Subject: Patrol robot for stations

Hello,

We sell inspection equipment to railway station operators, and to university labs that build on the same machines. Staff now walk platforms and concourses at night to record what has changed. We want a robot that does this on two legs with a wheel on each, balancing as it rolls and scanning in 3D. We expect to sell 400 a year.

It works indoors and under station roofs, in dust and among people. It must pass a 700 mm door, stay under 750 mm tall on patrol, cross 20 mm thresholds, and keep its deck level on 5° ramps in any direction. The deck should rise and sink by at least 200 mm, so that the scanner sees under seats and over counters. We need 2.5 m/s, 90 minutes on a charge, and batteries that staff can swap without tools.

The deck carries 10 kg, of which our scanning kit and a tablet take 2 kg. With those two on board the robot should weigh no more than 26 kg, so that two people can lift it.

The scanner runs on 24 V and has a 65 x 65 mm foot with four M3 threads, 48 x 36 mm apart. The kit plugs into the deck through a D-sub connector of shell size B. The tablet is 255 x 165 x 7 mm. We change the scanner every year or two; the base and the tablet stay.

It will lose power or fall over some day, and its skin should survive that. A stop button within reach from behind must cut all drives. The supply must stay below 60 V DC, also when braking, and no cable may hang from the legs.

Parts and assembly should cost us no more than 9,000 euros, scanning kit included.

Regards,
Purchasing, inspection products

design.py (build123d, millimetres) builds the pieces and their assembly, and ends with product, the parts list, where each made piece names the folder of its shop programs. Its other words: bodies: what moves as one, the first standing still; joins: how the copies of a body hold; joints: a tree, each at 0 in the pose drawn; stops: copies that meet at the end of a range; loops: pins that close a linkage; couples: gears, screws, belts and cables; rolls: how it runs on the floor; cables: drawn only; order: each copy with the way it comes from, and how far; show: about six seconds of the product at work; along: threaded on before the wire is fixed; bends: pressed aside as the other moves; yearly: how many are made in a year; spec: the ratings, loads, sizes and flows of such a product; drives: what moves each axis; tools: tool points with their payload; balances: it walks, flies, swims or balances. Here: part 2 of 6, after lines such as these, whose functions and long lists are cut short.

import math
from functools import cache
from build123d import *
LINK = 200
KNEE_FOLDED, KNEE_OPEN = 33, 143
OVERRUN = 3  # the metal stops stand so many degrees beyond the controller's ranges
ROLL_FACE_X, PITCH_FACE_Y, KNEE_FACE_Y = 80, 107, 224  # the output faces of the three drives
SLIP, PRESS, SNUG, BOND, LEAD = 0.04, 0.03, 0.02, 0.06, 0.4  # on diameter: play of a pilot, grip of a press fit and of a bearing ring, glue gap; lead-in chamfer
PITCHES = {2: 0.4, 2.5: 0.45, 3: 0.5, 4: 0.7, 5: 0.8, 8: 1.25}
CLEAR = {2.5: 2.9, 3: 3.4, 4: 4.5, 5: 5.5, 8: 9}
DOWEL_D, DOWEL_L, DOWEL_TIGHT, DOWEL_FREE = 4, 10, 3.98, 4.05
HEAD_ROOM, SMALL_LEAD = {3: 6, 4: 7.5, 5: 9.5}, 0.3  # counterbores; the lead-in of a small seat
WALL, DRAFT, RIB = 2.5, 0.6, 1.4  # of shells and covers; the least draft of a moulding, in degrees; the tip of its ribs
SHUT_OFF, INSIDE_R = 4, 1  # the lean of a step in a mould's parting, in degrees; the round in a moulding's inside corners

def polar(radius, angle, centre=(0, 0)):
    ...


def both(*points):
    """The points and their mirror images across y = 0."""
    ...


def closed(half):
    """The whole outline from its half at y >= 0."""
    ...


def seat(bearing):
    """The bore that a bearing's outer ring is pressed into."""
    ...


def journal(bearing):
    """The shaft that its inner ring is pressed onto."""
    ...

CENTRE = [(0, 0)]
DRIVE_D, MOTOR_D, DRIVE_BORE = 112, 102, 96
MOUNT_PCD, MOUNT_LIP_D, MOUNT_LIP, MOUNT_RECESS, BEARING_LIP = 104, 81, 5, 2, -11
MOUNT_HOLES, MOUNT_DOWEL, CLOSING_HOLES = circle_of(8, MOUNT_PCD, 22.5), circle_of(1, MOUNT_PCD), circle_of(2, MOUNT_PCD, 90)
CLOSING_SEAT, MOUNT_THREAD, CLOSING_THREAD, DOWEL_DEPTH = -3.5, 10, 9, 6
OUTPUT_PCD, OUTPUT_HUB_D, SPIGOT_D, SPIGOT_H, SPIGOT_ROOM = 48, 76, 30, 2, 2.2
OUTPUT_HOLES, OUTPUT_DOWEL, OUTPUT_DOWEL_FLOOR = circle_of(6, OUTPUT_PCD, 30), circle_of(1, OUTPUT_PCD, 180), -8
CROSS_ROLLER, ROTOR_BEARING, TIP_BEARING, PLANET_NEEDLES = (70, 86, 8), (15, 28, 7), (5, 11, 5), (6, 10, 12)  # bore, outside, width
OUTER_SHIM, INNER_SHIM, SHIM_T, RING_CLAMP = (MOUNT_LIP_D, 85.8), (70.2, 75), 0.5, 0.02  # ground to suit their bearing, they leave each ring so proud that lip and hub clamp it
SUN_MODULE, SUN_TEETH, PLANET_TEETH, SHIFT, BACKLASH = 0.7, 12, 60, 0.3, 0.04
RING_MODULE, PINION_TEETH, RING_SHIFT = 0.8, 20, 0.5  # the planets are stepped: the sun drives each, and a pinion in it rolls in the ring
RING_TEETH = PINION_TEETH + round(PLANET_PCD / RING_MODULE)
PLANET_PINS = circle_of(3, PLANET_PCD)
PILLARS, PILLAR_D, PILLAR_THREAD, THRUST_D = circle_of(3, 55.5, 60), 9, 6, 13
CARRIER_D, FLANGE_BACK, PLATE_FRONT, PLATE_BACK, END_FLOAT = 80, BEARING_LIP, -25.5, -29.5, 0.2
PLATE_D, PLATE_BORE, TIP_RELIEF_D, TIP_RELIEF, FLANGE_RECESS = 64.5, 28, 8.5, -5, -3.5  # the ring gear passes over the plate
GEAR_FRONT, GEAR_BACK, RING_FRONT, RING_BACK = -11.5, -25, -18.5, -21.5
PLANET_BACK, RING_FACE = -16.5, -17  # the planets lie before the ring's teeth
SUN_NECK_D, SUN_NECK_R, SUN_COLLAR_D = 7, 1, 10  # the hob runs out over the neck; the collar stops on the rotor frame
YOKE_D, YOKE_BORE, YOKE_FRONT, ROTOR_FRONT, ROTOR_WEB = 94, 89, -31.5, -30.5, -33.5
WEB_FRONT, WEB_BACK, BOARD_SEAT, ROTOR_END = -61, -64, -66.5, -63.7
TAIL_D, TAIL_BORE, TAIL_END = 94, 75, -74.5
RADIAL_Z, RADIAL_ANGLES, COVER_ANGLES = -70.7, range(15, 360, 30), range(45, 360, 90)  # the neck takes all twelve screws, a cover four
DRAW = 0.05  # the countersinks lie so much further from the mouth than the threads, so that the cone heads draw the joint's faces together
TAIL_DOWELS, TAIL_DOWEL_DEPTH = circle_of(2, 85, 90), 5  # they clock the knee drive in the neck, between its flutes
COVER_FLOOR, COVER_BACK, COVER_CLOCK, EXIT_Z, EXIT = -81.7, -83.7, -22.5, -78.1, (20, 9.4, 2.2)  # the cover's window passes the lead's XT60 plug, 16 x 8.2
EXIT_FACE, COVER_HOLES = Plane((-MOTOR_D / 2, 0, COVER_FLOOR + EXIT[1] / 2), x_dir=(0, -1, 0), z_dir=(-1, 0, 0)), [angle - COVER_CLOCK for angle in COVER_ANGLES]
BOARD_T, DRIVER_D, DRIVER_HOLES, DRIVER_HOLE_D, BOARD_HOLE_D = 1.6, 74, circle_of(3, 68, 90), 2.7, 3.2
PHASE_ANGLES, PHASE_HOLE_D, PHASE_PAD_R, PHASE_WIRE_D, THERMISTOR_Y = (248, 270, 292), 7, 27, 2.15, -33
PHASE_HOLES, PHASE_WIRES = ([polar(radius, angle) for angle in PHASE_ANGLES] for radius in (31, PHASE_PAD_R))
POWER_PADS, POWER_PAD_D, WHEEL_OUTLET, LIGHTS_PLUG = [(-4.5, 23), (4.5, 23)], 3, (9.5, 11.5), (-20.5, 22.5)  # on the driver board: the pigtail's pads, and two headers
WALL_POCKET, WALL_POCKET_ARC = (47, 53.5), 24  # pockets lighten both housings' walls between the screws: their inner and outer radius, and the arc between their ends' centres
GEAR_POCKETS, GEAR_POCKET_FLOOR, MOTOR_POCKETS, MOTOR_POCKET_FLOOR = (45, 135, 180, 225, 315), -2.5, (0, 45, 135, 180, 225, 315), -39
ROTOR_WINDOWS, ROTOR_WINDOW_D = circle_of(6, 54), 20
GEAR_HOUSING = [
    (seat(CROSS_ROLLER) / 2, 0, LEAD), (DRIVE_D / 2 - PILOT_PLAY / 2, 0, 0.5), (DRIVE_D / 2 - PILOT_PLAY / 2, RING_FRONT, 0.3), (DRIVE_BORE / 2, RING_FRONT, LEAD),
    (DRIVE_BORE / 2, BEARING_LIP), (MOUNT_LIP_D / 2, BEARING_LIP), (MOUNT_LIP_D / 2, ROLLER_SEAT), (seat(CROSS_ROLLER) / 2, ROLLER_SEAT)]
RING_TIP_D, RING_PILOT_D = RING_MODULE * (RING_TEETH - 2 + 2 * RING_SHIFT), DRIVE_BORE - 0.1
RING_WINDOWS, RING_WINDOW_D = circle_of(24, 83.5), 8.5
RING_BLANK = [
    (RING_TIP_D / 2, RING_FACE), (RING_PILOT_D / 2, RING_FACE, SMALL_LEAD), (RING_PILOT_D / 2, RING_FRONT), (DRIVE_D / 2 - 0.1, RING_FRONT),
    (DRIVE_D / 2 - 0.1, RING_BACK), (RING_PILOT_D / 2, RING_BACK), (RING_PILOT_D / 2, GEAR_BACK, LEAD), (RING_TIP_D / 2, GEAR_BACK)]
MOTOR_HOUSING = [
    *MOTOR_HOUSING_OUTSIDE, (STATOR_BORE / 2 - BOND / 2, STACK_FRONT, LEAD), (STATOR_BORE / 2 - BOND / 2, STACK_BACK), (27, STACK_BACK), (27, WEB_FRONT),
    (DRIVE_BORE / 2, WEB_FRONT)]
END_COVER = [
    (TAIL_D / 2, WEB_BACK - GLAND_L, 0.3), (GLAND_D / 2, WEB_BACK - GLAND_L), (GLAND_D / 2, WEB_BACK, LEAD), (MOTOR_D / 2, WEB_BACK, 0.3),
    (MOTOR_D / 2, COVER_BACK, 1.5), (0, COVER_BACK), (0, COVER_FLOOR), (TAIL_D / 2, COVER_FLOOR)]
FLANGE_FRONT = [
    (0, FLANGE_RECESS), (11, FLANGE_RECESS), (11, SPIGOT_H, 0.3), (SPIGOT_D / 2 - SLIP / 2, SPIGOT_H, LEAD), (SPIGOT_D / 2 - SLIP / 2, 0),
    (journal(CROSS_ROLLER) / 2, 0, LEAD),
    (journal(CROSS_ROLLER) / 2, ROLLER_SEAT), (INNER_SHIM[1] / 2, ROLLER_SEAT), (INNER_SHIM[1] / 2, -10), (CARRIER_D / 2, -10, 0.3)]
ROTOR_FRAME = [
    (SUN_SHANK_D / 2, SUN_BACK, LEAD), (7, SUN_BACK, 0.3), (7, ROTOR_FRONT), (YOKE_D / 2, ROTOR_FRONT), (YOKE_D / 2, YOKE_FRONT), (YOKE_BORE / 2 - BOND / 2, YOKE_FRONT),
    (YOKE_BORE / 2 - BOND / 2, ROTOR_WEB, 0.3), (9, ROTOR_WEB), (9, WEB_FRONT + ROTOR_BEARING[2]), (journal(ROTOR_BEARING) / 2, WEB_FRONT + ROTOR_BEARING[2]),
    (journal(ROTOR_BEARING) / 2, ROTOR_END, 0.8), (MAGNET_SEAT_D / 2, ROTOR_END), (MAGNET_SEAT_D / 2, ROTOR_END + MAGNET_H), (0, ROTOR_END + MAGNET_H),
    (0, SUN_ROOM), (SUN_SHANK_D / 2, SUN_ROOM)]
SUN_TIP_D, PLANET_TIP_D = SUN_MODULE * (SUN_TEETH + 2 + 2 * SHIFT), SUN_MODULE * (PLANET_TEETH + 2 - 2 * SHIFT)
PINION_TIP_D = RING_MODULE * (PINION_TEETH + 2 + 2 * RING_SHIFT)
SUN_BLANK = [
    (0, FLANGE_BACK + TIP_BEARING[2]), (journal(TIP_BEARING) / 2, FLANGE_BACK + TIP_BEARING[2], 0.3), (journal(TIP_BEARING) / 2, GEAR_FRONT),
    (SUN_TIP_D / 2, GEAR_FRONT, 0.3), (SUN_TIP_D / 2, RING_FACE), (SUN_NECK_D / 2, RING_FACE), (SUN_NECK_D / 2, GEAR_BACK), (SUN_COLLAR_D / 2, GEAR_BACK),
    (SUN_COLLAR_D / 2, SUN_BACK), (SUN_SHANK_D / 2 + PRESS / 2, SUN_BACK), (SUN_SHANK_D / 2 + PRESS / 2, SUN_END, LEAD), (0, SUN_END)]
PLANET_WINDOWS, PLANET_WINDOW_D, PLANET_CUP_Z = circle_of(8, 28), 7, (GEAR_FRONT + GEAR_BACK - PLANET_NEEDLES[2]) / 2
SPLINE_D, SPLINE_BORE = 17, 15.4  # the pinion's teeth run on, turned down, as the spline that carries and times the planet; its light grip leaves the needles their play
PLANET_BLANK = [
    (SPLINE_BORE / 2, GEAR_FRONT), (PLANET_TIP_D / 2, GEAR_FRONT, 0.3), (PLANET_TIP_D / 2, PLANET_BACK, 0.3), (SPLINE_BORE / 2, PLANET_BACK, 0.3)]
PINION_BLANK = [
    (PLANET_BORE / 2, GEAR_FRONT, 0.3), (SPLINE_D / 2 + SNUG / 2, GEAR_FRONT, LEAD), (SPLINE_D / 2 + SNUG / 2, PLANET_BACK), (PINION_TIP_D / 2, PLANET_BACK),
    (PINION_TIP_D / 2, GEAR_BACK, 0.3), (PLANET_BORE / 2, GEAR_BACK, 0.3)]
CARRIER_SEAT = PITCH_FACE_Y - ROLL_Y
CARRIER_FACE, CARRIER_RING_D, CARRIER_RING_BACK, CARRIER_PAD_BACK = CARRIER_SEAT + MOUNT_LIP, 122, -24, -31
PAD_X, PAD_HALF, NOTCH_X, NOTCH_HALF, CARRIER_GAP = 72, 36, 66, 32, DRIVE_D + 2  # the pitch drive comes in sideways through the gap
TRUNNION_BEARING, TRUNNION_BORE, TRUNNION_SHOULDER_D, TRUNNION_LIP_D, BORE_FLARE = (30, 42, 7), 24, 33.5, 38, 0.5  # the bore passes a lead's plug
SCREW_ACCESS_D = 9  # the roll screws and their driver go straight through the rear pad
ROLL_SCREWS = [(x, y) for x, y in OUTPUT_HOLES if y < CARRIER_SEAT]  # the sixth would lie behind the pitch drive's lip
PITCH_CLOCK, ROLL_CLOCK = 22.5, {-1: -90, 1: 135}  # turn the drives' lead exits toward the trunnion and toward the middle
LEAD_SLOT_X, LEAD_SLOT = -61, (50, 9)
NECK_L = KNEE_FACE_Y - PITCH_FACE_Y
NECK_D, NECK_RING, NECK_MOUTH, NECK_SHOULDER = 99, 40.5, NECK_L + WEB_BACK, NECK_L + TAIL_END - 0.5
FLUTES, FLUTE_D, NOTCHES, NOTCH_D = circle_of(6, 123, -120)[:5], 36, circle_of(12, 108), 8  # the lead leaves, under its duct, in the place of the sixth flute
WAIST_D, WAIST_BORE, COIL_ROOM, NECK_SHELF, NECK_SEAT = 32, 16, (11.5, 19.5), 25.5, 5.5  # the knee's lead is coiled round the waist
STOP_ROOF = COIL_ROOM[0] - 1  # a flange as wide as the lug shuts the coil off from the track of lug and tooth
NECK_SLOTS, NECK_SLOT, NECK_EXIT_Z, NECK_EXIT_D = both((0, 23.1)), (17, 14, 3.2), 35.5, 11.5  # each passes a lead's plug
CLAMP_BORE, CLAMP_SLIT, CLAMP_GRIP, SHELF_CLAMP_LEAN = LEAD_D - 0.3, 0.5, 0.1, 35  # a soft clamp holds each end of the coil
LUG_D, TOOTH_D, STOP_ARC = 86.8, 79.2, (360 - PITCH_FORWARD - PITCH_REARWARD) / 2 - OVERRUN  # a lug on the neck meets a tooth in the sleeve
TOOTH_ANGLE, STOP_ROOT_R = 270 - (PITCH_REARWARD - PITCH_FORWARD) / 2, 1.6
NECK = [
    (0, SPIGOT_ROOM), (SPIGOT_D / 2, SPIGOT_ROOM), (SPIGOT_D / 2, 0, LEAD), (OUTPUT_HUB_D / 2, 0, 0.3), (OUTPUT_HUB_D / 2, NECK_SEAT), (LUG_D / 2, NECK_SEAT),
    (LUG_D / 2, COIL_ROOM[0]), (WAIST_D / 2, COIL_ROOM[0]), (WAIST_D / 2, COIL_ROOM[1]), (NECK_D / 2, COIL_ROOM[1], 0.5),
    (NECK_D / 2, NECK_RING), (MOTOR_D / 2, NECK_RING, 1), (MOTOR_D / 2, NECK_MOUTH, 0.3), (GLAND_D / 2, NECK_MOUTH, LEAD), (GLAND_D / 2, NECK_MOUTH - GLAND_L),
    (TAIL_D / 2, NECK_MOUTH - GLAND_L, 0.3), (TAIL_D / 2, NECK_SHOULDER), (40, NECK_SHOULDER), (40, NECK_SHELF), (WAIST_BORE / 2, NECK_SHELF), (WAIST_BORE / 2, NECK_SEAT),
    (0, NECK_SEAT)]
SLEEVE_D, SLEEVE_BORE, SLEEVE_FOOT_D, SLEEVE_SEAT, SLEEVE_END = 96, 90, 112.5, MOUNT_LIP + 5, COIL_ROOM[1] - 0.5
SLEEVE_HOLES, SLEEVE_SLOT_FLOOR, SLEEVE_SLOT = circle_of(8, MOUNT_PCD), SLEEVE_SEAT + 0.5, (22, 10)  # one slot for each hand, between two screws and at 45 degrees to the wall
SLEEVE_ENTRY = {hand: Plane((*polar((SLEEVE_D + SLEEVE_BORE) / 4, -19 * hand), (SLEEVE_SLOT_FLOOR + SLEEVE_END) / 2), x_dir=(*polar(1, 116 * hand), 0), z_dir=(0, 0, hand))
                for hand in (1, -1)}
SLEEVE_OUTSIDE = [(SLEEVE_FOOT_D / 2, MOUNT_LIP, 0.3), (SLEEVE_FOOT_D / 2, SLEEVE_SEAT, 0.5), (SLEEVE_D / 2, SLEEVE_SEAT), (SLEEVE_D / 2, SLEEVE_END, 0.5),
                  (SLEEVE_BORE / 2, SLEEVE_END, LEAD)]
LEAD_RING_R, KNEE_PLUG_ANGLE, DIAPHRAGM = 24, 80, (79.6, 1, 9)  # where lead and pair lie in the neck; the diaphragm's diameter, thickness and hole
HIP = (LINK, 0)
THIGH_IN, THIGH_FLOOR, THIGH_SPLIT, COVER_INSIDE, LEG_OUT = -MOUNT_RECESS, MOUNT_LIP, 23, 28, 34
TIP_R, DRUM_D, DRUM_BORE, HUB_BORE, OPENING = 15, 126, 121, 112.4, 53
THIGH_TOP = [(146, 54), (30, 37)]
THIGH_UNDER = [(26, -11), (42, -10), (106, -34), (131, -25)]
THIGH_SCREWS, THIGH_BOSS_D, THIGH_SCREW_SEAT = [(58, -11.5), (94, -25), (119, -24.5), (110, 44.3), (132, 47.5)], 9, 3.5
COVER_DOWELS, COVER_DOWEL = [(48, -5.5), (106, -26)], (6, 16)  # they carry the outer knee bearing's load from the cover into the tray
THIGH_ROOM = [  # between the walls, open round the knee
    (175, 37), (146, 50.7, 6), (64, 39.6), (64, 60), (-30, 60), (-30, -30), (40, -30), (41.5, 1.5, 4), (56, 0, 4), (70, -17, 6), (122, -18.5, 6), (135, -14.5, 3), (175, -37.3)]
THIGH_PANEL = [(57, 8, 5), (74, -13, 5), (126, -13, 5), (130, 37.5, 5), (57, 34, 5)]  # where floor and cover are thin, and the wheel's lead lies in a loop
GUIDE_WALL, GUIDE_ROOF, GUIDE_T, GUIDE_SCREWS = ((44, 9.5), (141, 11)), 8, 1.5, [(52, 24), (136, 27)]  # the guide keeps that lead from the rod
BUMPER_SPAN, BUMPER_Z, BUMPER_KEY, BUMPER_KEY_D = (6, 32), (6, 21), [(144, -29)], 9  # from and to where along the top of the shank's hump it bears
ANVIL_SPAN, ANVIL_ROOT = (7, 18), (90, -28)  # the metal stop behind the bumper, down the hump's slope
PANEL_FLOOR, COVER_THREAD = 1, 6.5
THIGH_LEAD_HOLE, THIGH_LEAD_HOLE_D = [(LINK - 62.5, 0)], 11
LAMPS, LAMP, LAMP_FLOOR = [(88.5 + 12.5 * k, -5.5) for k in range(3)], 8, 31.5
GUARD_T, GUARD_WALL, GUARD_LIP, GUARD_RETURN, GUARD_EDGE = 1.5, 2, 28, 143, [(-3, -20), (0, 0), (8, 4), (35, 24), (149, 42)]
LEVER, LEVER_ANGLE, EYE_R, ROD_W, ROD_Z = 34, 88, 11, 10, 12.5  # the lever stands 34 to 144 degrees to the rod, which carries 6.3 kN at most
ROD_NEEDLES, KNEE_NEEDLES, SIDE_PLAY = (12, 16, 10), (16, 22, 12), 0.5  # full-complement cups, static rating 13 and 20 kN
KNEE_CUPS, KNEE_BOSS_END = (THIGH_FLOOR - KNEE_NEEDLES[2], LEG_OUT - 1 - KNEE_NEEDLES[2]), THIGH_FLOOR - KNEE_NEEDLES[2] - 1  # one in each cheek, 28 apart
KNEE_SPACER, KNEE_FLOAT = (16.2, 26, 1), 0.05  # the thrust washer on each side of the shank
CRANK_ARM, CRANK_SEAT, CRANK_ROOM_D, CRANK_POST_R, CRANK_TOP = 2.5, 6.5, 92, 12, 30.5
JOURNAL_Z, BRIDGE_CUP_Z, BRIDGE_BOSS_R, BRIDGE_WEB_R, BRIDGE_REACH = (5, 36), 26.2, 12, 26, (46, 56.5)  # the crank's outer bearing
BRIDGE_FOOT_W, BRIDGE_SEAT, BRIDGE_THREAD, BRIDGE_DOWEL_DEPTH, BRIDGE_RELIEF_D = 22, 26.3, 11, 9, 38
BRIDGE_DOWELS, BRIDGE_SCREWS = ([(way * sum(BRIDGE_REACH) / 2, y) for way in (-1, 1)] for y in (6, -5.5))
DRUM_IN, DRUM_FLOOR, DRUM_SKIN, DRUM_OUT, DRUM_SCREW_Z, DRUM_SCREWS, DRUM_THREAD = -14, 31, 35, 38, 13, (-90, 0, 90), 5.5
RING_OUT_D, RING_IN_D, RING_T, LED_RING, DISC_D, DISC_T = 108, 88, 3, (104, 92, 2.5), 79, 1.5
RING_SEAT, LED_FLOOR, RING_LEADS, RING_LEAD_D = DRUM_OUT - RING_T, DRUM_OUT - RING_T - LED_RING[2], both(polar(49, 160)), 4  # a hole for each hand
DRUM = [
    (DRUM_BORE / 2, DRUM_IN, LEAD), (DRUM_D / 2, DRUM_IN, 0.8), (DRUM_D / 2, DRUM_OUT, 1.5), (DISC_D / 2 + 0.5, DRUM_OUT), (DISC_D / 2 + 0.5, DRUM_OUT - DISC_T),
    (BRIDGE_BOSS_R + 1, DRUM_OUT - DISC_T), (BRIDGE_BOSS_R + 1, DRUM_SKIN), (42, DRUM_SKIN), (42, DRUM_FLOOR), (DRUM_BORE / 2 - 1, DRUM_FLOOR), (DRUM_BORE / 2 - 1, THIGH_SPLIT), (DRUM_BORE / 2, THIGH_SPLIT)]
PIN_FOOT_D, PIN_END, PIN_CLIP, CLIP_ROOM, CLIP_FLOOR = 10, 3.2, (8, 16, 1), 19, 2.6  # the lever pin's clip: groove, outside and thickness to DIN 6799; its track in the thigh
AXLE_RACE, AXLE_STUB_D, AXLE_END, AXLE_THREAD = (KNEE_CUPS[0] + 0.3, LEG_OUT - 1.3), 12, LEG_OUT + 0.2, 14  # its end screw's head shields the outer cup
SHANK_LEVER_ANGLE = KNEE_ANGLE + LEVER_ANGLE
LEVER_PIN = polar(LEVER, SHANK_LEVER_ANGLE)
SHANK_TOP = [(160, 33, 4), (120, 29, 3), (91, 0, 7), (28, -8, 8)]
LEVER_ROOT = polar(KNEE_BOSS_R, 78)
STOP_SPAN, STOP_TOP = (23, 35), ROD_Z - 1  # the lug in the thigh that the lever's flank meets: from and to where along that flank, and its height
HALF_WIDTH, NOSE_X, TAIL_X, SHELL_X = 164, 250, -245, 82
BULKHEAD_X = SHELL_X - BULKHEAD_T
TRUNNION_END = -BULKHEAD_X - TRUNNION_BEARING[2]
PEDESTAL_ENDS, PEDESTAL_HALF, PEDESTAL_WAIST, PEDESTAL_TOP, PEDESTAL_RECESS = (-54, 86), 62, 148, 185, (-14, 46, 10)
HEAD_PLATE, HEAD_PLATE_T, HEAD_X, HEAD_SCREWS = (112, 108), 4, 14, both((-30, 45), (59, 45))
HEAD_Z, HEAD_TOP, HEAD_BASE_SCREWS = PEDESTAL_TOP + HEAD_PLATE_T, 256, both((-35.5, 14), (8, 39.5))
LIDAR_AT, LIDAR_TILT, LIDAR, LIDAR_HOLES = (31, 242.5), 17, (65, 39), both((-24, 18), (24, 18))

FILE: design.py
FISHEYE_D, POD, LAMP_Z, STATUS_LAMP_L, SOCKET_Z = 24, 3, 242, 8, 129
AERIAL_JACK, POST_L, SOCKET_PAD = (37, 166), 5, 4.5  # the pad is thinned to SHEET_T behind the socket, whose flange must lie 6.5 from the plug's
SMA_D = 6.35  # the jack's thread, 1/4-36 UNS
MAPPER, MAPPER_HOLES, MAPPER_Z = (70, 56), both((-29, 24.5), (29, 24.5)), 126
MAPPER_FIXINGS = [(HEAD_X + x, y) for x, y in MAPPER_HOLES]
FAN, FAN_HOLES, AIR_SLOT, AIR_SLOT_PITCH = (30, 10), both((-12, 12), (12, 12)), 2.5, 4.5  # it blows through the computer's fins, and out behind and past the lidar
FAN_FACE = Plane((HEAD_X, PEDESTAL_HALF - PEDESTAL_RECESS[2], 145), x_dir=(-1, 0, 0), z_dir=(0, 1, 0))
LIDAR_FACE = Plane(Pos(LIDAR_AT[0], 0, LIDAR_AT[1]) * Rot(0, LIDAR_TILT, 0))
SOCKET_FACE = Plane((PEDESTAL_ENDS[1] + 2, 0, SOCKET_Z), x_dir=(0, 0, -1), z_dir=(1, 0, 0))
HEAD_PLAN = [(64, 0), (64, 27), (22, 45), (-14, 45), (-41, 26), (-41, 0)]
HEAD_REAR_LEAN = 8
on_slope = lambda x, y: tuple(LIDAR_FACE.from_local_coords((x, y, 0)))
HEAD_FACETS = [
    *[[(*a, HEAD_Z), (*b, HEAD_Z), (*b, HEAD_TOP)] for a, b in zip(HEAD_PLAN[:4], HEAD_PLAN[1:5])],
    [(*HEAD_PLAN[4], HEAD_Z), (*HEAD_PLAN[5], HEAD_Z), (HEAD_PLAN[5][0] - HEAD_REAR_LEAN, 0, HEAD_TOP)],
    [(0, 0, HEAD_TOP), (10, 0, HEAD_TOP), (0, 10, HEAD_TOP)],
    [on_slope(0, 0), on_slope(10, 0), on_slope(0, 10)],
    [on_slope(-30, 33), on_slope(30, 33), (22, 45, 230)],
    [(-35, 24, HEAD_TOP), (-12, 24, HEAD_TOP), (-12, 45, 243)]]
FISHEYE_FACES = [Plane((42, side * (27 + 18 * 22 / 42), 207), x_dir=(0, 0, 1), z_dir=(18, side * 42, 0)) for side in (-1, 1)]
LAMP_FACE = Plane((HEAD_PLAN[5][0] - HEAD_REAR_LEAN * (LAMP_Z - HEAD_Z) / (HEAD_TOP - HEAD_Z), 0, LAMP_Z), x_dir=(0, -1, 0),
                  z_dir=(HEAD_Z - HEAD_TOP, 0, -HEAD_REAR_LEAN))
LIGHT_BAR = (32, 7, 3)
LIGHT_BAR_FACES = [Plane((-32, side * (26 + 9 * 19 / 27), 230), x_dir=(0, 0, 1), z_dir=(-19, side * 27, 0)).offset(-WALL) for side in (-1, 1)]
TABLET_X, TABLET, TABLET_Z, HOLDER_RIM = -147.5, (165, 255, 7), 126, 3
HOLDER_FRONT_FEET, HOLDER_REAR_FEET, HOLDER_PAD_Z, HOLDER_SLOT = both((-95, 30)), both((-205, 90)), 110, (120, 2)
HOLDER_LIP, HOLDER_LIP_L, HOLDER_PARTING = 0.8, 60, TABLET_Z - 0.5
RELEASE_TAB, PORT_WINDOW, FINGER_NOTCH, FINGER_NOTCH_Y = (36, 7), (13, 6), (25, 13), 62


# ================================================================ sketches and features that recur


def chamfered(corners):
    """The points of a half section whose corners are (radius, z) or (radius, z, chamfer)."""
    points = []
    for before, corner, after in zip([corners[-1], *corners], corners, [*corners[1:], corners[0]]):
        here = Vector(corner[:2])
        ends = [here + (Vector(other[:2]) - here).normalized() * corner[2] for other in (before, after)] if len(corner) > 2 else [here]
        points += [(end.X, end.Y) for end in ends]
    return points


def half_section(corners):
    """The sketch that a turned piece is revolved from."""
    return Face(Wire.make_polygon([(r, 0, z) for r, z in chamfered(corners)]))


def rounded(corners, z=0.0, plane=Plane.XY):
    """A sketch from corners (x, y) or (x, y, radius)."""
    ends = []
    for before, corner, after in zip([corners[-1], *corners], corners, [*corners[1:], corners[0]]):
        here, radius = Vector(*corner[:2], z), corner[2] if len(corner) > 2 else 0
        back, on = ((Vector(*other[:2], z) - here).normalized() for other in (before, after))
        half = math.radians(back.get_angle(on)) / 2
        leg, rise = radius / math.tan(half), radius / math.sin(half) - radius
        ends.append((here + back * leg, here + (back + on).normalized() * rise if radius else None, here + on * leg))
    edges = []
    for (start, middle, end), following in zip(ends, [*ends[1:], ends[0]]):
        edges += [Edge.make_three_point_arc(start, middle, end)] if middle else []
        edges.append(Edge.make_line(end, following[0]))
    face = Face(Wire(edges))
    return plane * (face if face.normal_at().Z > 0 else -face)


def inset(corners, by):
    """The corners of an anticlockwise outline, moved inward."""
    moved = []
    for before, corner, after in zip([corners[-1], *corners], corners, [*corners[1:], corners[0]]):
        here = Vector(corner[:2])
        coming, going = (here - Vector(before[:2])).normalized(), (Vector(after[:2]) - here).normalized()
        inward = Vector(-coming.Y - going.Y, coming.X + going.X) / (1 + coming.dot(going))
        radius = corner[2] if len(corner) > 2 else 0
        moved.append((*tuple(here + inward * by)[:2], max(radius - math.copysign(1, coming.cross(going).Z) * by, 0.5) if radius else 0))
    return moved


def around(centre, radius, start, end, side=1):
    """Corners that lead an anticlockwise outline from start round a circle to end, tangent at both."""
    angles = []
    for point, way in ((start, 1), (end, -1)):
        to = Vector(point[:2]) - Vector(centre)
        angles.append(math.degrees(math.atan2(to.Y, to.X) + way * side * math.acos(radius / to.length)))
    turn = (angles[1] - angles[0]) % 360
    return [(*polar(radius / math.cos(math.radians(turn / 4)), angles[0] + turn * k / 4, centre), radius - 0.001) for k in (1, 3)]


def past_bosses(corners, screws, radius, root=3.2):
    """Leads the anticlockwise outline of a pocket round the screw bosses that stand in its walls."""
    led = []
    for corner, after in zip(corners, [*corners[1:], corners[0]]):
        start, run = Vector(corner[:2]), Vector(after[:2]) - Vector(corner[:2])
        along, inward = run.normalized(), Vector(-run.Y, run.X).normalized()
        led.append(corner)
        for far, high in sorted(((Vector(screw) - start).dot(along), (Vector(screw) - start).dot(inward)) for screw in screws):
            if 0 < far < run.length and abs(high) < radius:
                apex = high + radius * math.sqrt(2)
                led += [(*tuple(start + along * (far + way * apex) + inward * apex * (not way))[:2], root if way else radius) for way in (-1, 0, 1)]
    return led


def prism(corners, z0, z1, mode=Mode.ADD, plane=Plane.XY):
    """Extrudes an outline from one height to another."""
    extrude(rounded(corners, z0, plane), z1 - z0, dir=plane.z_dir, mode=mode)


def taper(height, angle=DRAFT):
    """What the draft takes off a side over a height."""
    return abs(height) * math.tan(math.radians(angle))


def drafted(corners, z0, z1, way=1, mode=Mode.ADD, plane=Plane.XY, angle=DRAFT):
    """Extrudes an anticlockwise outline from z0, narrowing (way 1) or widening (-1) by the draft."""
    loft([rounded(corners, z0, plane), rounded(inset(corners, way * taper(z1 - z0, angle)), z1, plane)], ruled=True, mode=mode)


def cones(places, diameter, z0, z1, way=1, mode=Mode.ADD, plane=Plane.XY, angle=DRAFT):
    """Round bosses or pockets that have their diameter at z0, and narrow (way 1) or widen (-1) by the draft."""
    radii = (diameter / 2, diameter / 2 - way * taper(z1 - z0, angle))
    with Locations(*[plane.location * Pos(x, y, (z0 + z1) / 2) for x, y in places]):
        Cone(*radii[::1 if z1 > z0 else -1], abs(z1 - z0), mode=mode)


def edges_at(builder, z):
    """The edges of the piece in hand that lie level at a height."""
    return builder.edges().filter_by(lambda edge: all(abs((edge @ along).Z - z) < 0.001 for along in (0, 0.5, 1)))


def box_outline(length, width, radius=0.0, centre=(0, 0)):
    return [(centre[0] + a * length / 2, centre[1] + b * width / 2, radius) for a, b in ((1, -1), (1, 1), (-1, 1), (-1, -1))]


def strip_between(start, end, width):
    across = Vector(start[1] - end[1], end[0] - start[0]).normalized() * width / 2
    return [(x + way * across.X, y + way * across.Y) for (x, y), way in ((start, -1), (end, -1), (end, 1), (start, 1))]


def bosses(places, diameter, z0, z1, plane=Plane.XY, mode=Mode.ADD):
    """Round bosses between two heights."""
    with Locations(*[plane.location * Pos(x, y, (z0 + z1) / 2) for x, y in places]):
        Cylinder(diameter / 2, abs(z1 - z0), mode=mode)


def holes(places, diameter, z0, z1, plane=Plane.XY):
    bosses(places, diameter, z0, z1, plane, Mode.SUBTRACT)


def blind_threads(places, size, mouth, depth, plane=Plane.XY):
    """Tapped holes that go by depth (up or down) from the mouth; the tap drill goes three pitches further."""
    holes(places, size, mouth, mouth + depth, plane)
    holes(places, size - PITCHES[size], mouth, mouth + depth + math.copysign(3 * PITCHES[size], depth), plane)


def lead_ins(places, diameter, mouth, way, size=LEAD, plane=Plane.XY):
    """Chamfers or countersinks at the mouths of holes that open upward (way 1) or downward (-1)."""
    with Locations(*[plane.location * Pos(x, y, mouth - way * size / 2) for x, y in places]):
        Cone(*(diameter / 2, diameter / 2 + size)[::way], size, mode=Mode.SUBTRACT)


def sink(size):
    """How deep the countersink for an ISO 10642 screw is."""
    return (2.24 * size - CLEAR[size]) / 2


def countersunk(places, size, mouth, way, depth, plane=Plane.XY):
    """Holes for ISO 10642 screws."""
    holes(places, CLEAR[size], mouth, mouth - way * depth, plane)
    lead_ins(places, CLEAR[size], mouth, way, sink(size), plane)


def radial(angle, z, centre=(0, 0)):
    """The plane whose z points outward from the axis at that angle and height."""
    return Plane((*centre, z), x_dir=(0, 0, 1), z_dir=(*polar(1, angle), 0))


def sector(radius, arc):
    """The corners of a wedge about +x that reaches past that radius."""
    return [(0, 0), polar(1.2 * radius, -arc / 2), polar(1.2 * radius, arc / 2)]


def corners_on(sketch, diameter):
    """The corners of a sketch that lie on a circle about its origin, off the x axis."""
    return sketch.vertices().filter_by(lambda v: abs(math.hypot(v.X, v.Y) - diameter / 2) < 0.01 and abs(v.Y) > 1)


def slots(count, length, plane, z0, z1):
    """A row of air slots about the plane's origin."""
    for k in range(count):
        prism(box_outline(AIR_SLOT, length, 1, (AIR_SLOT_PITCH * (k - (count - 1) / 2), 0)), z0, z1, Mode.SUBTRACT, plane)


def tooth_flank(module, teeth, shift, thinning, radii):
    """(radius, half angle in degrees) along an involute tooth of 20 degrees."""
    pressure, pitch = math.radians(20), module * teeth / 2
    involute = lambda radius: math.tan(angle := math.acos(min(pitch * math.cos(pressure) / radius, 1))) - angle
    half = (module * (math.pi / 2 + 2 * shift * math.tan(pressure)) - thinning) / (2 * pitch) + involute(pitch)
    return [(radius, math.degrees(half - involute(radius))) for radius in radii]


def gear_outline(module, teeth, shift, thinning, root_d, tip_d, z):
    """A sketch of a spur gear with a tooth on +x."""
    low = max(root_d / 2, module * teeth / 2 * math.cos(math.radians(20)))
    flank = tooth_flank(module, teeth, shift, thinning, [low, low + 0.45 * (tip_d / 2 - low), tip_d / 2])
    at = lambda radius, angle: Vector(*polar(radius, angle), z)
    edges, step = [], 360 / teeth
    for k in range(teeth):
        rising, falling = ([at(r, k * step + way * a) for r, a in flank] for way in (-1, 1))
        feet = [at(root_d / 2, angle) for angle in (k * step - flank[0][1], k * step + flank[0][1], (k + 1) * step - flank[0][1])]
        edges += [Edge.make_three_point_arc(*rising), Edge.make_line(rising[2], falling[2]), Edge.make_three_point_arc(*falling[::-1]), Edge.make_line(feet[1], feet[2])]
        if low > root_d / 2:
            edges += [Edge.make_line(feet[0], rising[0]), Edge.make_line(falling[0], feet[1])]
    return Face(Wire(edges))


def facet(points, inside):
    """The plane through three points, facing away from a point inside."""
    a, b, c = map(Vector, points)
    normal = (b - a).cross(c - a)
    return Plane(a, z_dir=normal if normal.dot(a - Vector(inside)) > 0 else -normal)


def faceted(facets, corner, size, blend, wall=0.0):
    """A block cut by facets, each also mirrored across y = 0, with all edges blended; with wall, the room inside it."""
    middle = Vector(corner) + Vector(size) / 2
    with BuildPart() as block:
        with Locations(middle):
            Box(*size)
        for points in facets:
            planes = [facet([(x, side * y, z) for x, y, z in points], middle) for side in (1, -1)]
            for plane in planes[:1] if abs(planes[0].z_dir.Y) < 1e-6 else planes:
                split(bisect_by=plane.offset(-blend), keep=Keep.BOTTOM)
        offset(amount=blend - wall, kind=Kind.ARC)
    return block.part


def turned(corners):
    """A piece that is nothing but turned."""
    with BuildPart() as piece:
        revolve(half_section(corners), Axis.Z)
    return piece.part


def tube_section(bore, outside, z0, z1):
    return half_section([(bore / 2, z0), (outside / 2, z0), (outside / 2, z1), (bore / 2, z1)])


def mirrored(part):
    with BuildPart() as left:
        mirror(part, about=Plane.XZ)
    return left.part


# ================================================================ the leg drive, six alike


def wall_pockets(angles, mouth, floor):
    """Curved pockets that break into a housing's bore."""
    with BuildSketch(Plane.XY.offset(mouth)) as pockets:
        for angle in angles:
            SlotArc(Edge.make_circle(sum(WALL_POCKET) / 2, Plane.XY, angle - WALL_POCKET_ARC / 2, angle + WALL_POCKET_ARC / 2), WALL_POCKET[1] - WALL_POCKET[0])
    with BuildPart() as room:
        extrude(pockets.sketch, floor - mouth, dir=(0, 0, 1))
    return room.part


def make_gear_housing():
    with BuildPart() as housing:
        revolve(half_section(GEAR_HOUSING), Axis.Z)
        add(wall_pockets(GEAR_POCKETS, RING_FRONT, GEAR_POCKET_FLOOR), mode=Mode.SUBTRACT)
        holes(MOUNT_HOLES, CLEAR[4], 0, RING_FRONT)
        holes(CLOSING_HOLES, CLEAR[3], 0, RING_FRONT)
        holes(CLOSING_HOLES, HEAD_ROOM[3], 0, CLOSING_SEAT)
        holes(MOUNT_DOWEL, DOWEL_TIGHT, 0, RING_FRONT)
    return housing.part


def make_ring_gear():
    with BuildPart() as ring:
        revolve(half_section(RING_BLANK), Axis.Z)
        extrude(gear_outline(RING_MODULE, RING_TEETH, RING_SHIFT, -BACKLASH, RING_TIP_D - 0.2, RING_TIP_D + 4.5 * RING_MODULE, GEAR_BACK), RING_FACE - GEAR_BACK, dir=(0, 0, 1),
                mode=Mode.SUBTRACT)
        holes(RING_WINDOWS, RING_WINDOW_D, RING_FACE, GEAR_BACK)
        holes(MOUNT_HOLES, CLEAR[4], RING_FRONT, RING_BACK)
        holes(CLOSING_HOLES, CLEAR[3], RING_FRONT, RING_BACK)
    return ring.part


def make_motor_housing():
    with BuildPart() as housing:
        revolve(half_section(MOTOR_HOUSING), Axis.Z)
        add(wall_pockets(MOTOR_POCKETS, RING_BACK, MOTOR_POCKET_FLOOR), mode=Mode.SUBTRACT)
        blind_threads(MOUNT_HOLES, 4, RING_BACK, -MOUNT_THREAD)
        blind_threads(CLOSING_HOLES, 3, RING_BACK, -CLOSING_THREAD)
        holes(DRIVER_HOLES, 2.5, WEB_FRONT, BOARD_SEAT)
        holes(PHASE_HOLES, PHASE_HOLE_D, WEB_FRONT, BOARD_SEAT)
        holes(TAIL_DOWELS, DOWEL_FREE, TAIL_END, TAIL_END + TAIL_DOWEL_DEPTH + 0.5)
        for angle in RADIAL_ANGLES:
            holes(CENTRE, 4, TAIL_BORE / 2 - 0.5, TAIL_D / 2, radial(angle, RADIAL_Z))
    return housing.part


def make_end_cover():
    with BuildPart() as cover:
        revolve(half_section(END_COVER), Axis.Z)
        for angle in COVER_HOLES:
            countersunk(CENTRE, 4, MOTOR_D / 2, 1, 7, radial(angle, RADIAL_Z - DRAW))
        prism(box_outline(*EXIT), -7, 0, Mode.SUBTRACT, EXIT_FACE)
    return cover.part


def make_shim(bore, outside):
    with BuildPart() as shim:
        revolve(tube_section(bore, outside, 0, SHIM_T), Axis.Z)
    return shim.part


def make_outer_shim():
    return make_shim(*OUTER_SHIM)


def make_inner_shim():
    return make_shim(*INNER_SHIM)


def make_output_flange():
    with BuildPart() as flange:
        revolve(half_section([*FLANGE_FRONT, (CARRIER_D / 2, FLANGE_BACK), (0, FLANGE_BACK)]), Axis.Z)
        bosses(PILLARS, PILLAR_D, FLANGE_BACK, PLATE_FRONT)
        bosses(PLANET_PINS, THRUST_D, FLANGE_BACK, GEAR_FRONT + END_FLOAT)
        holes(PLANET_PINS, PLANET_NEEDLES[0] - PRESS, 0, GEAR_FRONT)
        holes(OUTPUT_HOLES, 5, 0, FLANGE_BACK)
        holes(OUTPUT_DOWEL, DOWEL_TIGHT, 0, OUTPUT_DOWEL_FLOOR)
        blind_threads(PILLARS, 3, PLATE_FRONT, PILLAR_THREAD)
        holes(CENTRE, seat(TIP_BEARING), FLANGE_BACK, FLANGE_BACK + TIP_BEARING[2])
        holes(CENTRE, TIP_RELIEF_D, FLANGE_BACK, TIP_RELIEF)
        lead_ins(CENTRE, seat(TIP_BEARING), FLANGE_BACK, -1, SMALL_LEAD)
        lead_ins(PLANET_PINS, PLANET_NEEDLES[0] - PRESS, GEAR_FRONT + END_FLOAT, -1, SMALL_LEAD)
    return flange.part

def make_carrier_plate():
    with BuildPart() as plate:
        bosses(CENTRE, PLATE_D, PLATE_BACK, PLATE_FRONT)
        bosses(PLANET_PINS, THRUST_D, PLATE_FRONT, GEAR_BACK - END_FLOAT)
        holes(CENTRE, PLATE_BORE, PLATE_BACK, PLATE_FRONT)
        holes(PLANET_PINS, PLANET_NEEDLES[0] + SNUG, PLATE_BACK, GEAR_BACK)
        lead_ins(PLANET_PINS, PLANET_NEEDLES[0] + SNUG, GEAR_BACK - END_FLOAT, 1, SMALL_LEAD)
        countersunk(PILLARS, 3, PLATE_BACK, -1, PLATE_FRONT - PLATE_BACK)
    return plate.part


def toothed(blank, module, teeth, shift, tip_d, z0, z1):
    """A turned blank with its tooth gaps cut between two heights."""
    with BuildPart() as gaps:
        bosses(CENTRE, tip_d + 2, z0, z1)
        extrude(gear_outline(module, teeth, shift, BACKLASH, tip_d - 4.5 * module, tip_d + 0.1, z0), z1 - z0, dir=(0, 0, 1), mode=Mode.SUBTRACT)
    with BuildPart() as gear:
        add(blank)
        add(gaps.part, mode=Mode.SUBTRACT)
    return gear.part


def planet_spline():
    """A sketch of the planet's bore, which has the pinion's flanks without play."""
    return gear_outline(RING_MODULE, PINION_TEETH, RING_SHIFT, BACKLASH, SPLINE_BORE - 0.1, SPLINE_D, PLANET_BACK)


def make_planet():
    """It has three teeth to each of its pinion's, so that the two go together, and into mesh, in any position."""
    with BuildPart() as planet:
        add(toothed(turned(PLANET_BLANK), SUN_MODULE, PLANET_TEETH, -SHIFT, PLANET_TIP_D, PLANET_BACK, GEAR_FRONT))
        extrude(planet_spline(), GEAR_FRONT - PLANET_BACK, dir=(0, 0, 1), mode=Mode.SUBTRACT)
        holes(PLANET_WINDOWS, PLANET_WINDOW_D, PLANET_BACK, GEAR_FRONT)
    return planet.part


def make_planet_pinion():
    """It holds the needle cup; the planet is pressed over its spline, up to the full teeth."""
    return toothed(turned(PINION_BLANK), RING_MODULE, PINION_TEETH, RING_SHIFT, PINION_TIP_D, GEAR_BACK, GEAR_FRONT)


def make_sun():
    """Its shank is knurled, and pressed into the rotor frame."""
    with BuildPart() as blank:
        revolve(half_section(SUN_BLANK), Axis.Z)
        fillet(blank.edges().filter_by(GeomType.CIRCLE).filter_by(lambda edge: abs(edge.radius - SUN_NECK_D / 2) < 0.01), SUN_NECK_R)
    return toothed(blank.part, SUN_MODULE, SUN_TEETH, SHIFT, SUN_TIP_D, RING_FACE - SUN_NECK_R, GEAR_FRONT)


def make_rotor_frame():
    with BuildPart() as frame:
        revolve(half_section(ROTOR_FRAME), Axis.Z)
        holes(ROTOR_WINDOWS, ROTOR_WINDOW_D, ROTOR_FRONT, ROTOR_WEB)
    return frame.part


def make_driver_board():
    """The encoder chip lies in the middle of its underside."""
    with BuildPart() as board:
        bosses(CENTRE, DRIVER_D, 0, BOARD_T)
        holes(DRIVER_HOLES, DRIVER_HOLE_D, 0, BOARD_T)
        holes(PHASE_WIRES, PHASE_WIRE_D, 0, BOARD_T)
        holes(POWER_PADS, POWER_PAD_D, 0, BOARD_T)
    return board.part


# ================================================================ hip, thigh and shank


def make_hip_carrier():
    """A ring for the pitch drive, between a hub for the roll drive and a hollow trunnion."""
    with BuildPart() as carrier:
        with BuildSketch(Plane.XY.offset(CARRIER_PAD_BACK)) as plan:
            Circle(CARRIER_RING_D / 2)
            add(rounded(closed([(PAD_X, PAD_HALF), (-PAD_X, PAD_HALF, 8)])))
            fillet(plan.vertices().filter_by(lambda v: abs(abs(v.Y) - PAD_HALF) < 0.01 and abs(v.X) < CARRIER_RING_D / 2), 10)
        extrude(amount=CARRIER_FACE - CARRIER_PAD_BACK)
        prism(box_outline(CARRIER_GAP, 2 * CARRIER_RING_D), CARRIER_PAD_BACK, CARRIER_RING_BACK, Mode.SUBTRACT)
        with BuildSketch(Plane.YZ.offset(PAD_X)):
            Circle((OUTPUT_HUB_D - 1) / 2)
            Rectangle(2 * PAD_HALF, OUTPUT_HUB_D, mode=Mode.INTERSECT)
        extrude(amount=ROLL_FACE_X - PAD_X)
        bosses(CENTRE, TRUNNION_SHOULDER_D, -PAD_X, -BULKHEAD_X, Plane.YZ)
        bosses(CENTRE, journal(TRUNNION_BEARING), -BULKHEAD_X, TRUNNION_END, Plane.YZ)
        chamfer(carrier.faces().sort_by(Axis.X)[0].edges(), LEAD)
        holes(CENTRE, DRIVE_D, CARRIER_PAD_BACK, CARRIER_SEAT)
        prism(box_outline(2 * NOTCH_X, 2 * NOTCH_HALF, 6.5), CARRIER_PAD_BACK, CARRIER_SEAT, Mode.SUBTRACT)
        clocked = Plane.XY.rotated((0, 0, PITCH_CLOCK))
        holes(CENTRE, MOUNT_LIP_D, CARRIER_SEAT, CARRIER_FACE)
        holes(MOUNT_HOLES, CLEAR[4], CARRIER_SEAT, CARRIER_FACE, clocked)
        holes(MOUNT_DOWEL, DOWEL_FREE, CARRIER_SEAT, CARRIER_FACE, clocked)
        prism(box_outline(*LEAD_SLOT[::-1], 3.2, (LEAD_SLOT_X, 0)), CARRIER_SEAT, CARRIER_FACE, Mode.SUBTRACT)
        holes(CENTRE, SPIGOT_D, ROLL_FACE_X - SPIGOT_ROOM, ROLL_FACE_X, Plane.YZ)
        lead_ins(CENTRE, SPIGOT_D, ROLL_FACE_X, 1, plane=Plane.YZ)
        holes(ROLL_SCREWS, CLEAR[5], NOTCH_X - 1, ROLL_FACE_X, Plane.YZ)
        holes(OUTPUT_DOWEL, DOWEL_FREE, NOTCH_X - 1, ROLL_FACE_X, Plane.YZ)
        holes(ROLL_SCREWS, SCREW_ACCESS_D, -PAD_X, 1 - NOTCH_X, Plane.YZ)
        holes(CENTRE, TRUNNION_BORE, -SHELL_X, 1 - NOTCH_X, Plane.YZ)
        lead_ins(CENTRE, TRUNNION_BORE, TRUNNION_END, -1, BORE_FLARE, Plane.YZ)
    return carrier.part


def make_neck():
    """Joins the pitch drive's flange to the tail of the knee drive, and covers its board. Twelve countersunk screws hold the tail without play."""
    with BuildPart() as neck:
        revolve(half_section(NECK), Axis.Z)
        with BuildSketch(Plane.XY.offset(NECK_SEAT)) as round_the_lug:
            Circle(NECK_D / 2)
            Polygon(*sector(NECK_D / 2, STOP_ARC), align=None, mode=Mode.SUBTRACT)
            Circle(OUTPUT_HUB_D / 2, mode=Mode.SUBTRACT)
            fillet(corners_on(round_the_lug, OUTPUT_HUB_D), STOP_ROOT_R)
        extrude(amount=STOP_ROOF - NECK_SEAT, mode=Mode.SUBTRACT)
        holes(FLUTES, FLUTE_D, COIL_ROOM[1], NECK_RING)
        holes(NOTCHES, NOTCH_D, NECK_RING, NECK_MOUTH)
        holes(OUTPUT_HOLES, CLEAR[5], 0, NECK_SEAT)
        holes(OUTPUT_HOLES, HEAD_ROOM[5], NECK_SEAT, NECK_SHELF)
        holes(OUTPUT_DOWEL, DOWEL_FREE, 0, COIL_ROOM[0])
        holes(TAIL_DOWELS, DOWEL_TIGHT, NECK_SHOULDER, NECK_SHOULDER - TAIL_DOWEL_DEPTH - 1)
        for slot in NECK_SLOTS:
            prism(box_outline(*NECK_SLOT, slot), COIL_ROOM[1], NECK_SHELF, Mode.SUBTRACT)
        for angle in RADIAL_ANGLES:
            countersunk(CENTRE, 4, MOTOR_D / 2, 1, 7, radial(angle, NECK_L + RADIAL_Z - DRAW))
        holes(CENTRE, NECK_EXIT_D, 39, MOTOR_D / 2, radial(180, NECK_EXIT_Z))
    return neck.part


def make_neck_sleeve():
    """Stands on the hip carrier round the neck's waist: it houses the coil of the knee's lead, and its tooth stops the hip's pitch."""
    with BuildSketch(Plane.XY.offset(MOUNT_LIP)) as free:
        Circle(SLEEVE_BORE / 2)
        Polygon(*sector(SLEEVE_BORE / 2, STOP_ARC), align=None, mode=Mode.SUBTRACT)
        Circle(TOOTH_D / 2)
        fillet(corners_on(free, SLEEVE_BORE), STOP_ROOT_R)
    with BuildPart() as sleeve:
        revolve(half_section([(0, MOUNT_LIP), *SLEEVE_OUTSIDE, (SLEEVE_BORE / 2, SLEEVE_SEAT), (0, SLEEVE_SEAT)]), Axis.Z)
        extrude(free.sketch, SLEEVE_SEAT - MOUNT_LIP, dir=(0, 0, 1), mode=Mode.SUBTRACT)
        holes(SLEEVE_HOLES, CLEAR[4], MOUNT_LIP, SLEEVE_SEAT)
        for entry in SLEEVE_ENTRY.values():
            with Locations(entry):
                Box(*SLEEVE_SLOT, SLEEVE_END - SLEEVE_SLOT_FLOOR, mode=Mode.SUBTRACT)
    return sleeve.part


def make_sleeve_clamp():
    """Fills the sleeve's slot, with a collar outside; it opens at its slit to take the lead, and the slot squeezes it shut."""
    (length, width), half = SLEEVE_SLOT, (SLEEVE_END - SLEEVE_SLOT_FLOOR) / 2
    axis = [tuple(SLEEVE_ENTRY[1].to_local_coords(Vector()))[:2]]
    with BuildPart() as clamp:
        bosses(axis, SLEEVE_D + 3, -half, half)
        prism(box_outline(2 * length, width + 4), -half, half, Mode.INTERSECT)
        holes(axis, SLEEVE_D, -half, half)
        prism(box_outline(length + 8, width + CLAMP_GRIP), -half, half)
        bosses(axis, SLEEVE_D + 3, -half, half, mode=Mode.INTERSECT)
        holes(axis, SLEEVE_BORE, -half, half)
        holes(CENTRE, CLAMP_BORE, -length, length, Plane.YZ)
        prism(box_outline(2 * length, CLAMP_SLIT), 0, half, Mode.SUBTRACT)
    return clamp.part


def make_shelf_clamp():
    """Leads the coil's inner end up through the shelf at a slant."""
    half, slant = (NECK_SHELF - COIL_ROOM[1]) / 2, Plane.XY.rotated((0, -SHELF_CLAMP_LEAN, 0))
    with BuildPart() as clamp:
        prism(inset(box_outline(*NECK_SLOT), -CLAMP_GRIP / 2), -half, half)
        holes(CENTRE, CLAMP_BORE, -NECK_SLOT[0], NECK_SLOT[0], slant)
        prism(box_outline(CLAMP_SLIT, NECK_SLOT[1], 0, (0, NECK_SLOT[1] / 2)), -NECK_SLOT[0], NECK_SLOT[0], Mode.SUBTRACT, slant)
    return clamp.part


def make_neck_diaphragm():
    """Lies on the neck's shelf and shuts the knee drive's board off from the coil's room; it stretches over the lead's plug."""
    d, thick, hole = DIAPHRAGM
    with BuildPart() as diaphragm:
        bosses(CENTRE, d, 0, thick)
        holes([(2.5, NECK_SLOTS[0][1])], hole, 0, thick)
    return diaphragm.part


def thigh_outline():
    """Anticlockwise, from the top of the drum's opening round the knee to its bottom."""
    top, bottom = (polar(DRUM_BORE / 2 - 4, 180 + way * (OPENING - 1), HIP) for way in (-1, 1))
    return [top, (*THIGH_TOP[0], 4), (*THIGH_TOP[1], 4), *around((0, 0), TIP_R, THIGH_TOP[1], THIGH_UNDER[0]),
            *[(*corner, radius) for corner, radius in zip(THIGH_UNDER, (8, 12, 4, 8))], bottom]


def on_hump(corner, reach, knee_angle):
    """A point so far from the crest of the shank's hump toward one of its corners, as the thigh sees it at a knee angle."""
    crest = Vector(SHANK_TOP[1][:2])
    return tuple((crest + (Vector(corner[:2]) - crest).normalized() * reach).rotate(Axis.Z, -knee_angle))[:2]


def tray_plan():
    """The sketch of the thigh's tray, with the ring under the drum and the anvil on which the folded shank stops."""
    *upper, _, crook, bottom = thigh_outline()
    anvil = [(*on_hump(SHANK_TOP[2], reach, KNEE_FOLDED - OVERRUN), 2) for reach in ANVIL_SPAN[::-1]]
    with BuildSketch() as plan:
        add(rounded([*upper, (*ANVIL_ROOT, 8), *anvil, crook, bottom]))
        with Locations(HIP):
            Circle(DRUM_BORE / 2 - 0.1)
        fillet(plan.vertices().filter_by(lambda v: abs(math.dist((v.X, v.Y), HIP) - DRUM_BORE / 2 + 0.1) < 0.01 and v.X < LINK), 3.2)
    return plan.sketch


def knee_stop():
    """The outline of the lug that the lever's flank lies on when the knee has opened past its range."""
    root, pin = (Vector(corner).rotate(Axis.Z, -KNEE_OPEN - OVERRUN) for corner in (LEVER_ROOT, LEVER_PIN))
    along = (pin - root).normalized().rotate(Axis.Z, -math.degrees(math.asin(EYE_R / (pin - root).length)))
    near, far = (tuple(root + along * reach)[:2] for reach in STOP_SPAN)
    return [(*near, 1), (32, -14), (50, -14), (50, -2), (*far, 1)]


def make_thigh_right():
    """A tray that is bolted to the knee drive; the rod runs inside it, and two posts carry the crank's bridge."""
    near, far = BRIDGE_REACH
    with BuildSketch() as hub_room:
        Circle(HUB_BORE / 2)
        add(rounded(box_outline(2 * (far - near), BRIDGE_FOOT_W, 2, (far, 0))), mode=Mode.SUBTRACT)
        fillet(corners_on(hub_room, HUB_BORE), 3.2)
    with BuildPart() as thigh:
        extrude(Pos(0, 0, THIGH_IN) * tray_plan(), THIGH_SPLIT - THIGH_IN, dir=(0, 0, 1))
        prism(past_bosses(THIGH_ROOM, THIGH_SCREWS, THIGH_BOSS_D / 2), THIGH_FLOOR, THIGH_SPLIT, Mode.SUBTRACT)
        hub = Plane((*HIP, 0))
        extrude(Pos(*HIP, THIGH_FLOOR) * hub_room.sketch, THIGH_SPLIT - THIGH_FLOOR, dir=(0, 0, 1), mode=Mode.SUBTRACT)
        prism(box_outline(far - near, BRIDGE_FOOT_W, 2, (-(near + far) / 2, 0)), THIGH_FLOOR, THIGH_SPLIT, plane=hub)
        holes(BRIDGE_DOWELS, COVER_DOWEL[0] - SNUG, THIGH_SPLIT - BRIDGE_DOWEL_DEPTH - 1, THIGH_SPLIT, hub)
        blind_threads(BRIDGE_SCREWS, 4, THIGH_SPLIT, -BRIDGE_THREAD, hub)
        holes(CENTRE, CRANK_ROOM_D, CRANK_ARM - SIDE_PLAY, THIGH_FLOOR, hub)
        prism(THIGH_PANEL, PANEL_FLOOR, THIGH_FLOOR, Mode.SUBTRACT)
        holes(CENTRE, DRIVE_D, THIGH_IN, 0, hub)
        lead_ins(CENTRE, DRIVE_D, THIGH_IN, -1, plane=hub)
        holes(CENTRE, MOUNT_LIP_D, 0, THIGH_FLOOR, hub)
        holes(MOUNT_HOLES, CLEAR[4], 0, THIGH_FLOOR, hub)
        holes(MOUNT_DOWEL, DOWEL_FREE, 0, THIGH_FLOOR, hub)
        with BuildSketch(Plane.XY.offset(THIGH_FLOOR)):
            add(rounded(knee_stop()))
            add(rounded(thigh_outline()), mode=Mode.INTERSECT)
        extrude(amount=STOP_TOP - THIGH_FLOOR)
        with BuildSketch(Plane.XY.offset(CLIP_FLOOR)):
            SlotArc(Edge.make_circle(LEVER, Plane.XY, SHANK_LEVER_ANGLE - KNEE_OPEN - OVERRUN, 90), CLIP_ROOM)
        extrude(amount=THIGH_FLOOR - CLIP_FLOOR, mode=Mode.SUBTRACT)
        holes(BUMPER_KEY, BUMPER_KEY_D, BUMPER_Z[0], THIGH_SPLIT)
        holes(GUIDE_SCREWS, 3, THIGH_IN, THIGH_FLOOR)
        bosses(CENTRE, 2 * TIP_R - 1, KNEE_BOSS_END, THIGH_IN)
        holes(CENTRE, KNEE_NEEDLES[1] - PRESS, KNEE_CUPS[0], THIGH_FLOOR)
        lead_ins(CENTRE, KNEE_NEEDLES[1] - PRESS, THIGH_FLOOR, 1, SMALL_LEAD)
        holes(COVER_DOWELS, COVER_DOWEL[0] - SNUG, THIGH_SPLIT - COVER_DOWEL[1] / 2 - 1, THIGH_SPLIT)
        holes(THIGH_SCREWS, CLEAR[3], THIGH_IN, THIGH_SPLIT)
        holes(THIGH_SCREWS, HEAD_ROOM[3], THIGH_IN, THIGH_SCREW_SEAT)
        holes(THIGH_LEAD_HOLE, THIGH_LEAD_HOLE_D, THIGH_IN, THIGH_FLOOR)
        for angle in DRUM_SCREWS:
            blind_threads(CENTRE, 3, DRUM_BORE / 2, -DRUM_THREAD, radial(angle, DRUM_SCREW_Z, HIP))
    return thigh.part


def make_thigh_left():
    return mirrored(make_thigh_right())


def make_knee_bumper():
    """Of 90 Shore A. The shank touches it at the end of the knee's range, and squeezes it by a third before it meets the anvil."""
    face = [Vector(on_hump(SHANK_TOP[0], reach, KNEE_FOLDED)) for reach in BUMPER_SPAN]
    inward = (face[1] - face[0]).normalized().rotate(Axis.Z, 90)
    with BuildPart() as bumper:
        with BuildSketch():
            add(rounded([*[(*tuple(end + inward * 0.1)[:2], 2) for end in face], *[tuple(end + inward * 25)[:2] for end in face[::-1]]]))
            add(tray_plan(), mode=Mode.SUBTRACT)
            with Locations(*BUMPER_KEY):
                Circle(BUMPER_KEY_D / 2)
        extrude(amount=BUMPER_Z[1] - BUMPER_Z[0])
    return bumper.part


def make_lead_guide_right():
    """A roof over the loop of the wheel's lead, under the rod, and a wall beside the rod."""
    (start, near), (end, far) = GUIDE_WALL
    with BuildPart() as guide:
        prism([(start + 3, near), (end, near), (end, 38, 4), (56, 36, 4), (start + 3, 27, 4)], GUIDE_ROOF, GUIDE_ROOF + GUIDE_T)
        prism(box_outline(end - start, far - near, 0.7, ((start + end) / 2, (near + far) / 2)), GUIDE_ROOF, COVER_INSIDE - SIDE_PLAY)
        bosses(GUIDE_SCREWS, 8, THIGH_FLOOR, GUIDE_ROOF)
        holes(GUIDE_SCREWS, CLEAR[3], THIGH_FLOOR, GUIDE_ROOF + GUIDE_T)
    return guide.part


def make_lead_guide_left():
    return mirrored(make_lead_guide_right())


def make_thigh_cover_right():
    """Closes the thigh, and is the outer cheek of the knee."""
    with BuildPart() as cover:
        prism(thigh_outline(), THIGH_SPLIT, LEG_OUT)
        holes([HIP], DRUM_D + 0.4, THIGH_SPLIT, LEG_OUT)
        prism(past_bosses(THIGH_ROOM, THIGH_SCREWS, THIGH_BOSS_D / 2), THIGH_SPLIT, COVER_INSIDE, Mode.SUBTRACT)
        prism(THIGH_PANEL, COVER_INSIDE, LAMP_FLOOR, Mode.SUBTRACT)
        bosses(CENTRE, KNEE_SPACER[1], KNEE_CUPS[1], COVER_INSIDE)
        holes(CENTRE, KNEE_NEEDLES[1] - PRESS, KNEE_CUPS[1], KNEE_CUPS[1] + KNEE_NEEDLES[2])
        lead_ins(CENTRE, KNEE_NEEDLES[1] - PRESS, KNEE_CUPS[1], -1, SMALL_LEAD)
        holes(CENTRE, AXLE_STUB_D + 0.5, COVER_INSIDE, LEG_OUT)
        holes(COVER_DOWELS, COVER_DOWEL[0] + SNUG, THIGH_SPLIT, THIGH_SPLIT + COVER_DOWEL[1] / 2 + 1)
        blind_threads(THIGH_SCREWS, 3, THIGH_SPLIT, COVER_THREAD)
        for lamp in LAMPS:
            prism(box_outline(LAMP, LAMP, 2.2, lamp), LAMP_FLOOR, LEG_OUT, Mode.SUBTRACT)  # corners round for the cutter
    return cover.part


def make_thigh_cover_left():
    return mirrored(make_thigh_cover_right())


def guard_reliefs(mode=Mode.SUBTRACT):
    """As far as the return by the drum, the guard's wall ends at its lip; and it gives the drum room. Both lean for the mould."""
    drafted(box_outline(2 * GUARD_RETURN, 160), GUARD_LIP, THIGH_IN - 1, -1, mode, angle=SHUT_OFF)
    cones([HIP], DRUM_D + 0.6, LEG_OUT + GUARD_T, THIGH_IN - 1, -1, mode, angle=SHUT_OFF)


def guard_plan(mode):
    """The part of the thigh that the guard covers."""
    drafted([(175, 30), (175, 70), (-60, 70), (-60, -12), *GUARD_EDGE], LEG_OUT + GUARD_T, THIGH_IN - 1, mode=mode, angle=SHUT_OFF)

def make_thigh_guard_right():
    """A bumper over the thigh's upper edge, from the drum to the knee."""
    outline = thigh_outline()
    with BuildPart() as guard:
        drafted(inset(outline, -GUARD_WALL), LEG_OUT + GUARD_T, THIGH_IN, -1)
        chamfer(guard.faces().sort_by(Axis.Z)[-1].edges(), GUARD_WALL)
        drafted(inset(outline, -0.05), LEG_OUT, THIGH_IN, -1, Mode.SUBTRACT)
        guard_plan(Mode.INTERSECT)
        guard_reliefs()
        holes(CENTRE, 15, LEG_OUT, DRUM_OUT)
    return guard.part


def make_thigh_guard_left():
    return mirrored(make_thigh_guard_right())


def make_lamp_lens():
    with BuildPart() as lens:
        prism(box_outline(38, 12, 2), -1.5, 0)
        for x, _ in LAMPS:
            prism(box_outline(LAMP - 0.4, LAMP - 0.4, 2, (x - LAMPS[1][0], 0)), 0, LEG_OUT - LAMP_FLOOR)
    return lens.part


def make_hip_drum():
    with BuildPart() as drum:
        revolve(half_section(DRUM), Axis.Z)
        prism([(0, 0), polar(120, 180 - OPENING), polar(120, 180 + OPENING)], DRUM_IN, DRUM_FLOOR, Mode.SUBTRACT)
        revolve(tube_section(RING_IN_D, RING_OUT_D, RING_SEAT, DRUM_OUT), Axis.Z, mode=Mode.SUBTRACT)
        revolve(tube_section(LED_RING[1] - 1, LED_RING[0] + 1, LED_FLOOR, DRUM_OUT), Axis.Z, mode=Mode.SUBTRACT)
        holes(RING_LEADS, RING_LEAD_D, DRUM_FLOOR, DRUM_OUT)
        for angle in DRUM_SCREWS:
            countersunk(CENTRE, 3, DRUM_D / 2, 1, 4, radial(angle, DRUM_SCREW_Z))
    return drum.part


def make_light_ring():
    with BuildPart() as ring:
        revolve(tube_section(RING_IN_D + 0.4, RING_OUT_D - 0.4, 0, RING_T), Axis.Z)
    return ring.part


def make_centre_disc():
    with BuildPart() as disc:
        bosses(CENTRE, DISC_D, 0, DISC_T)
    return disc.part
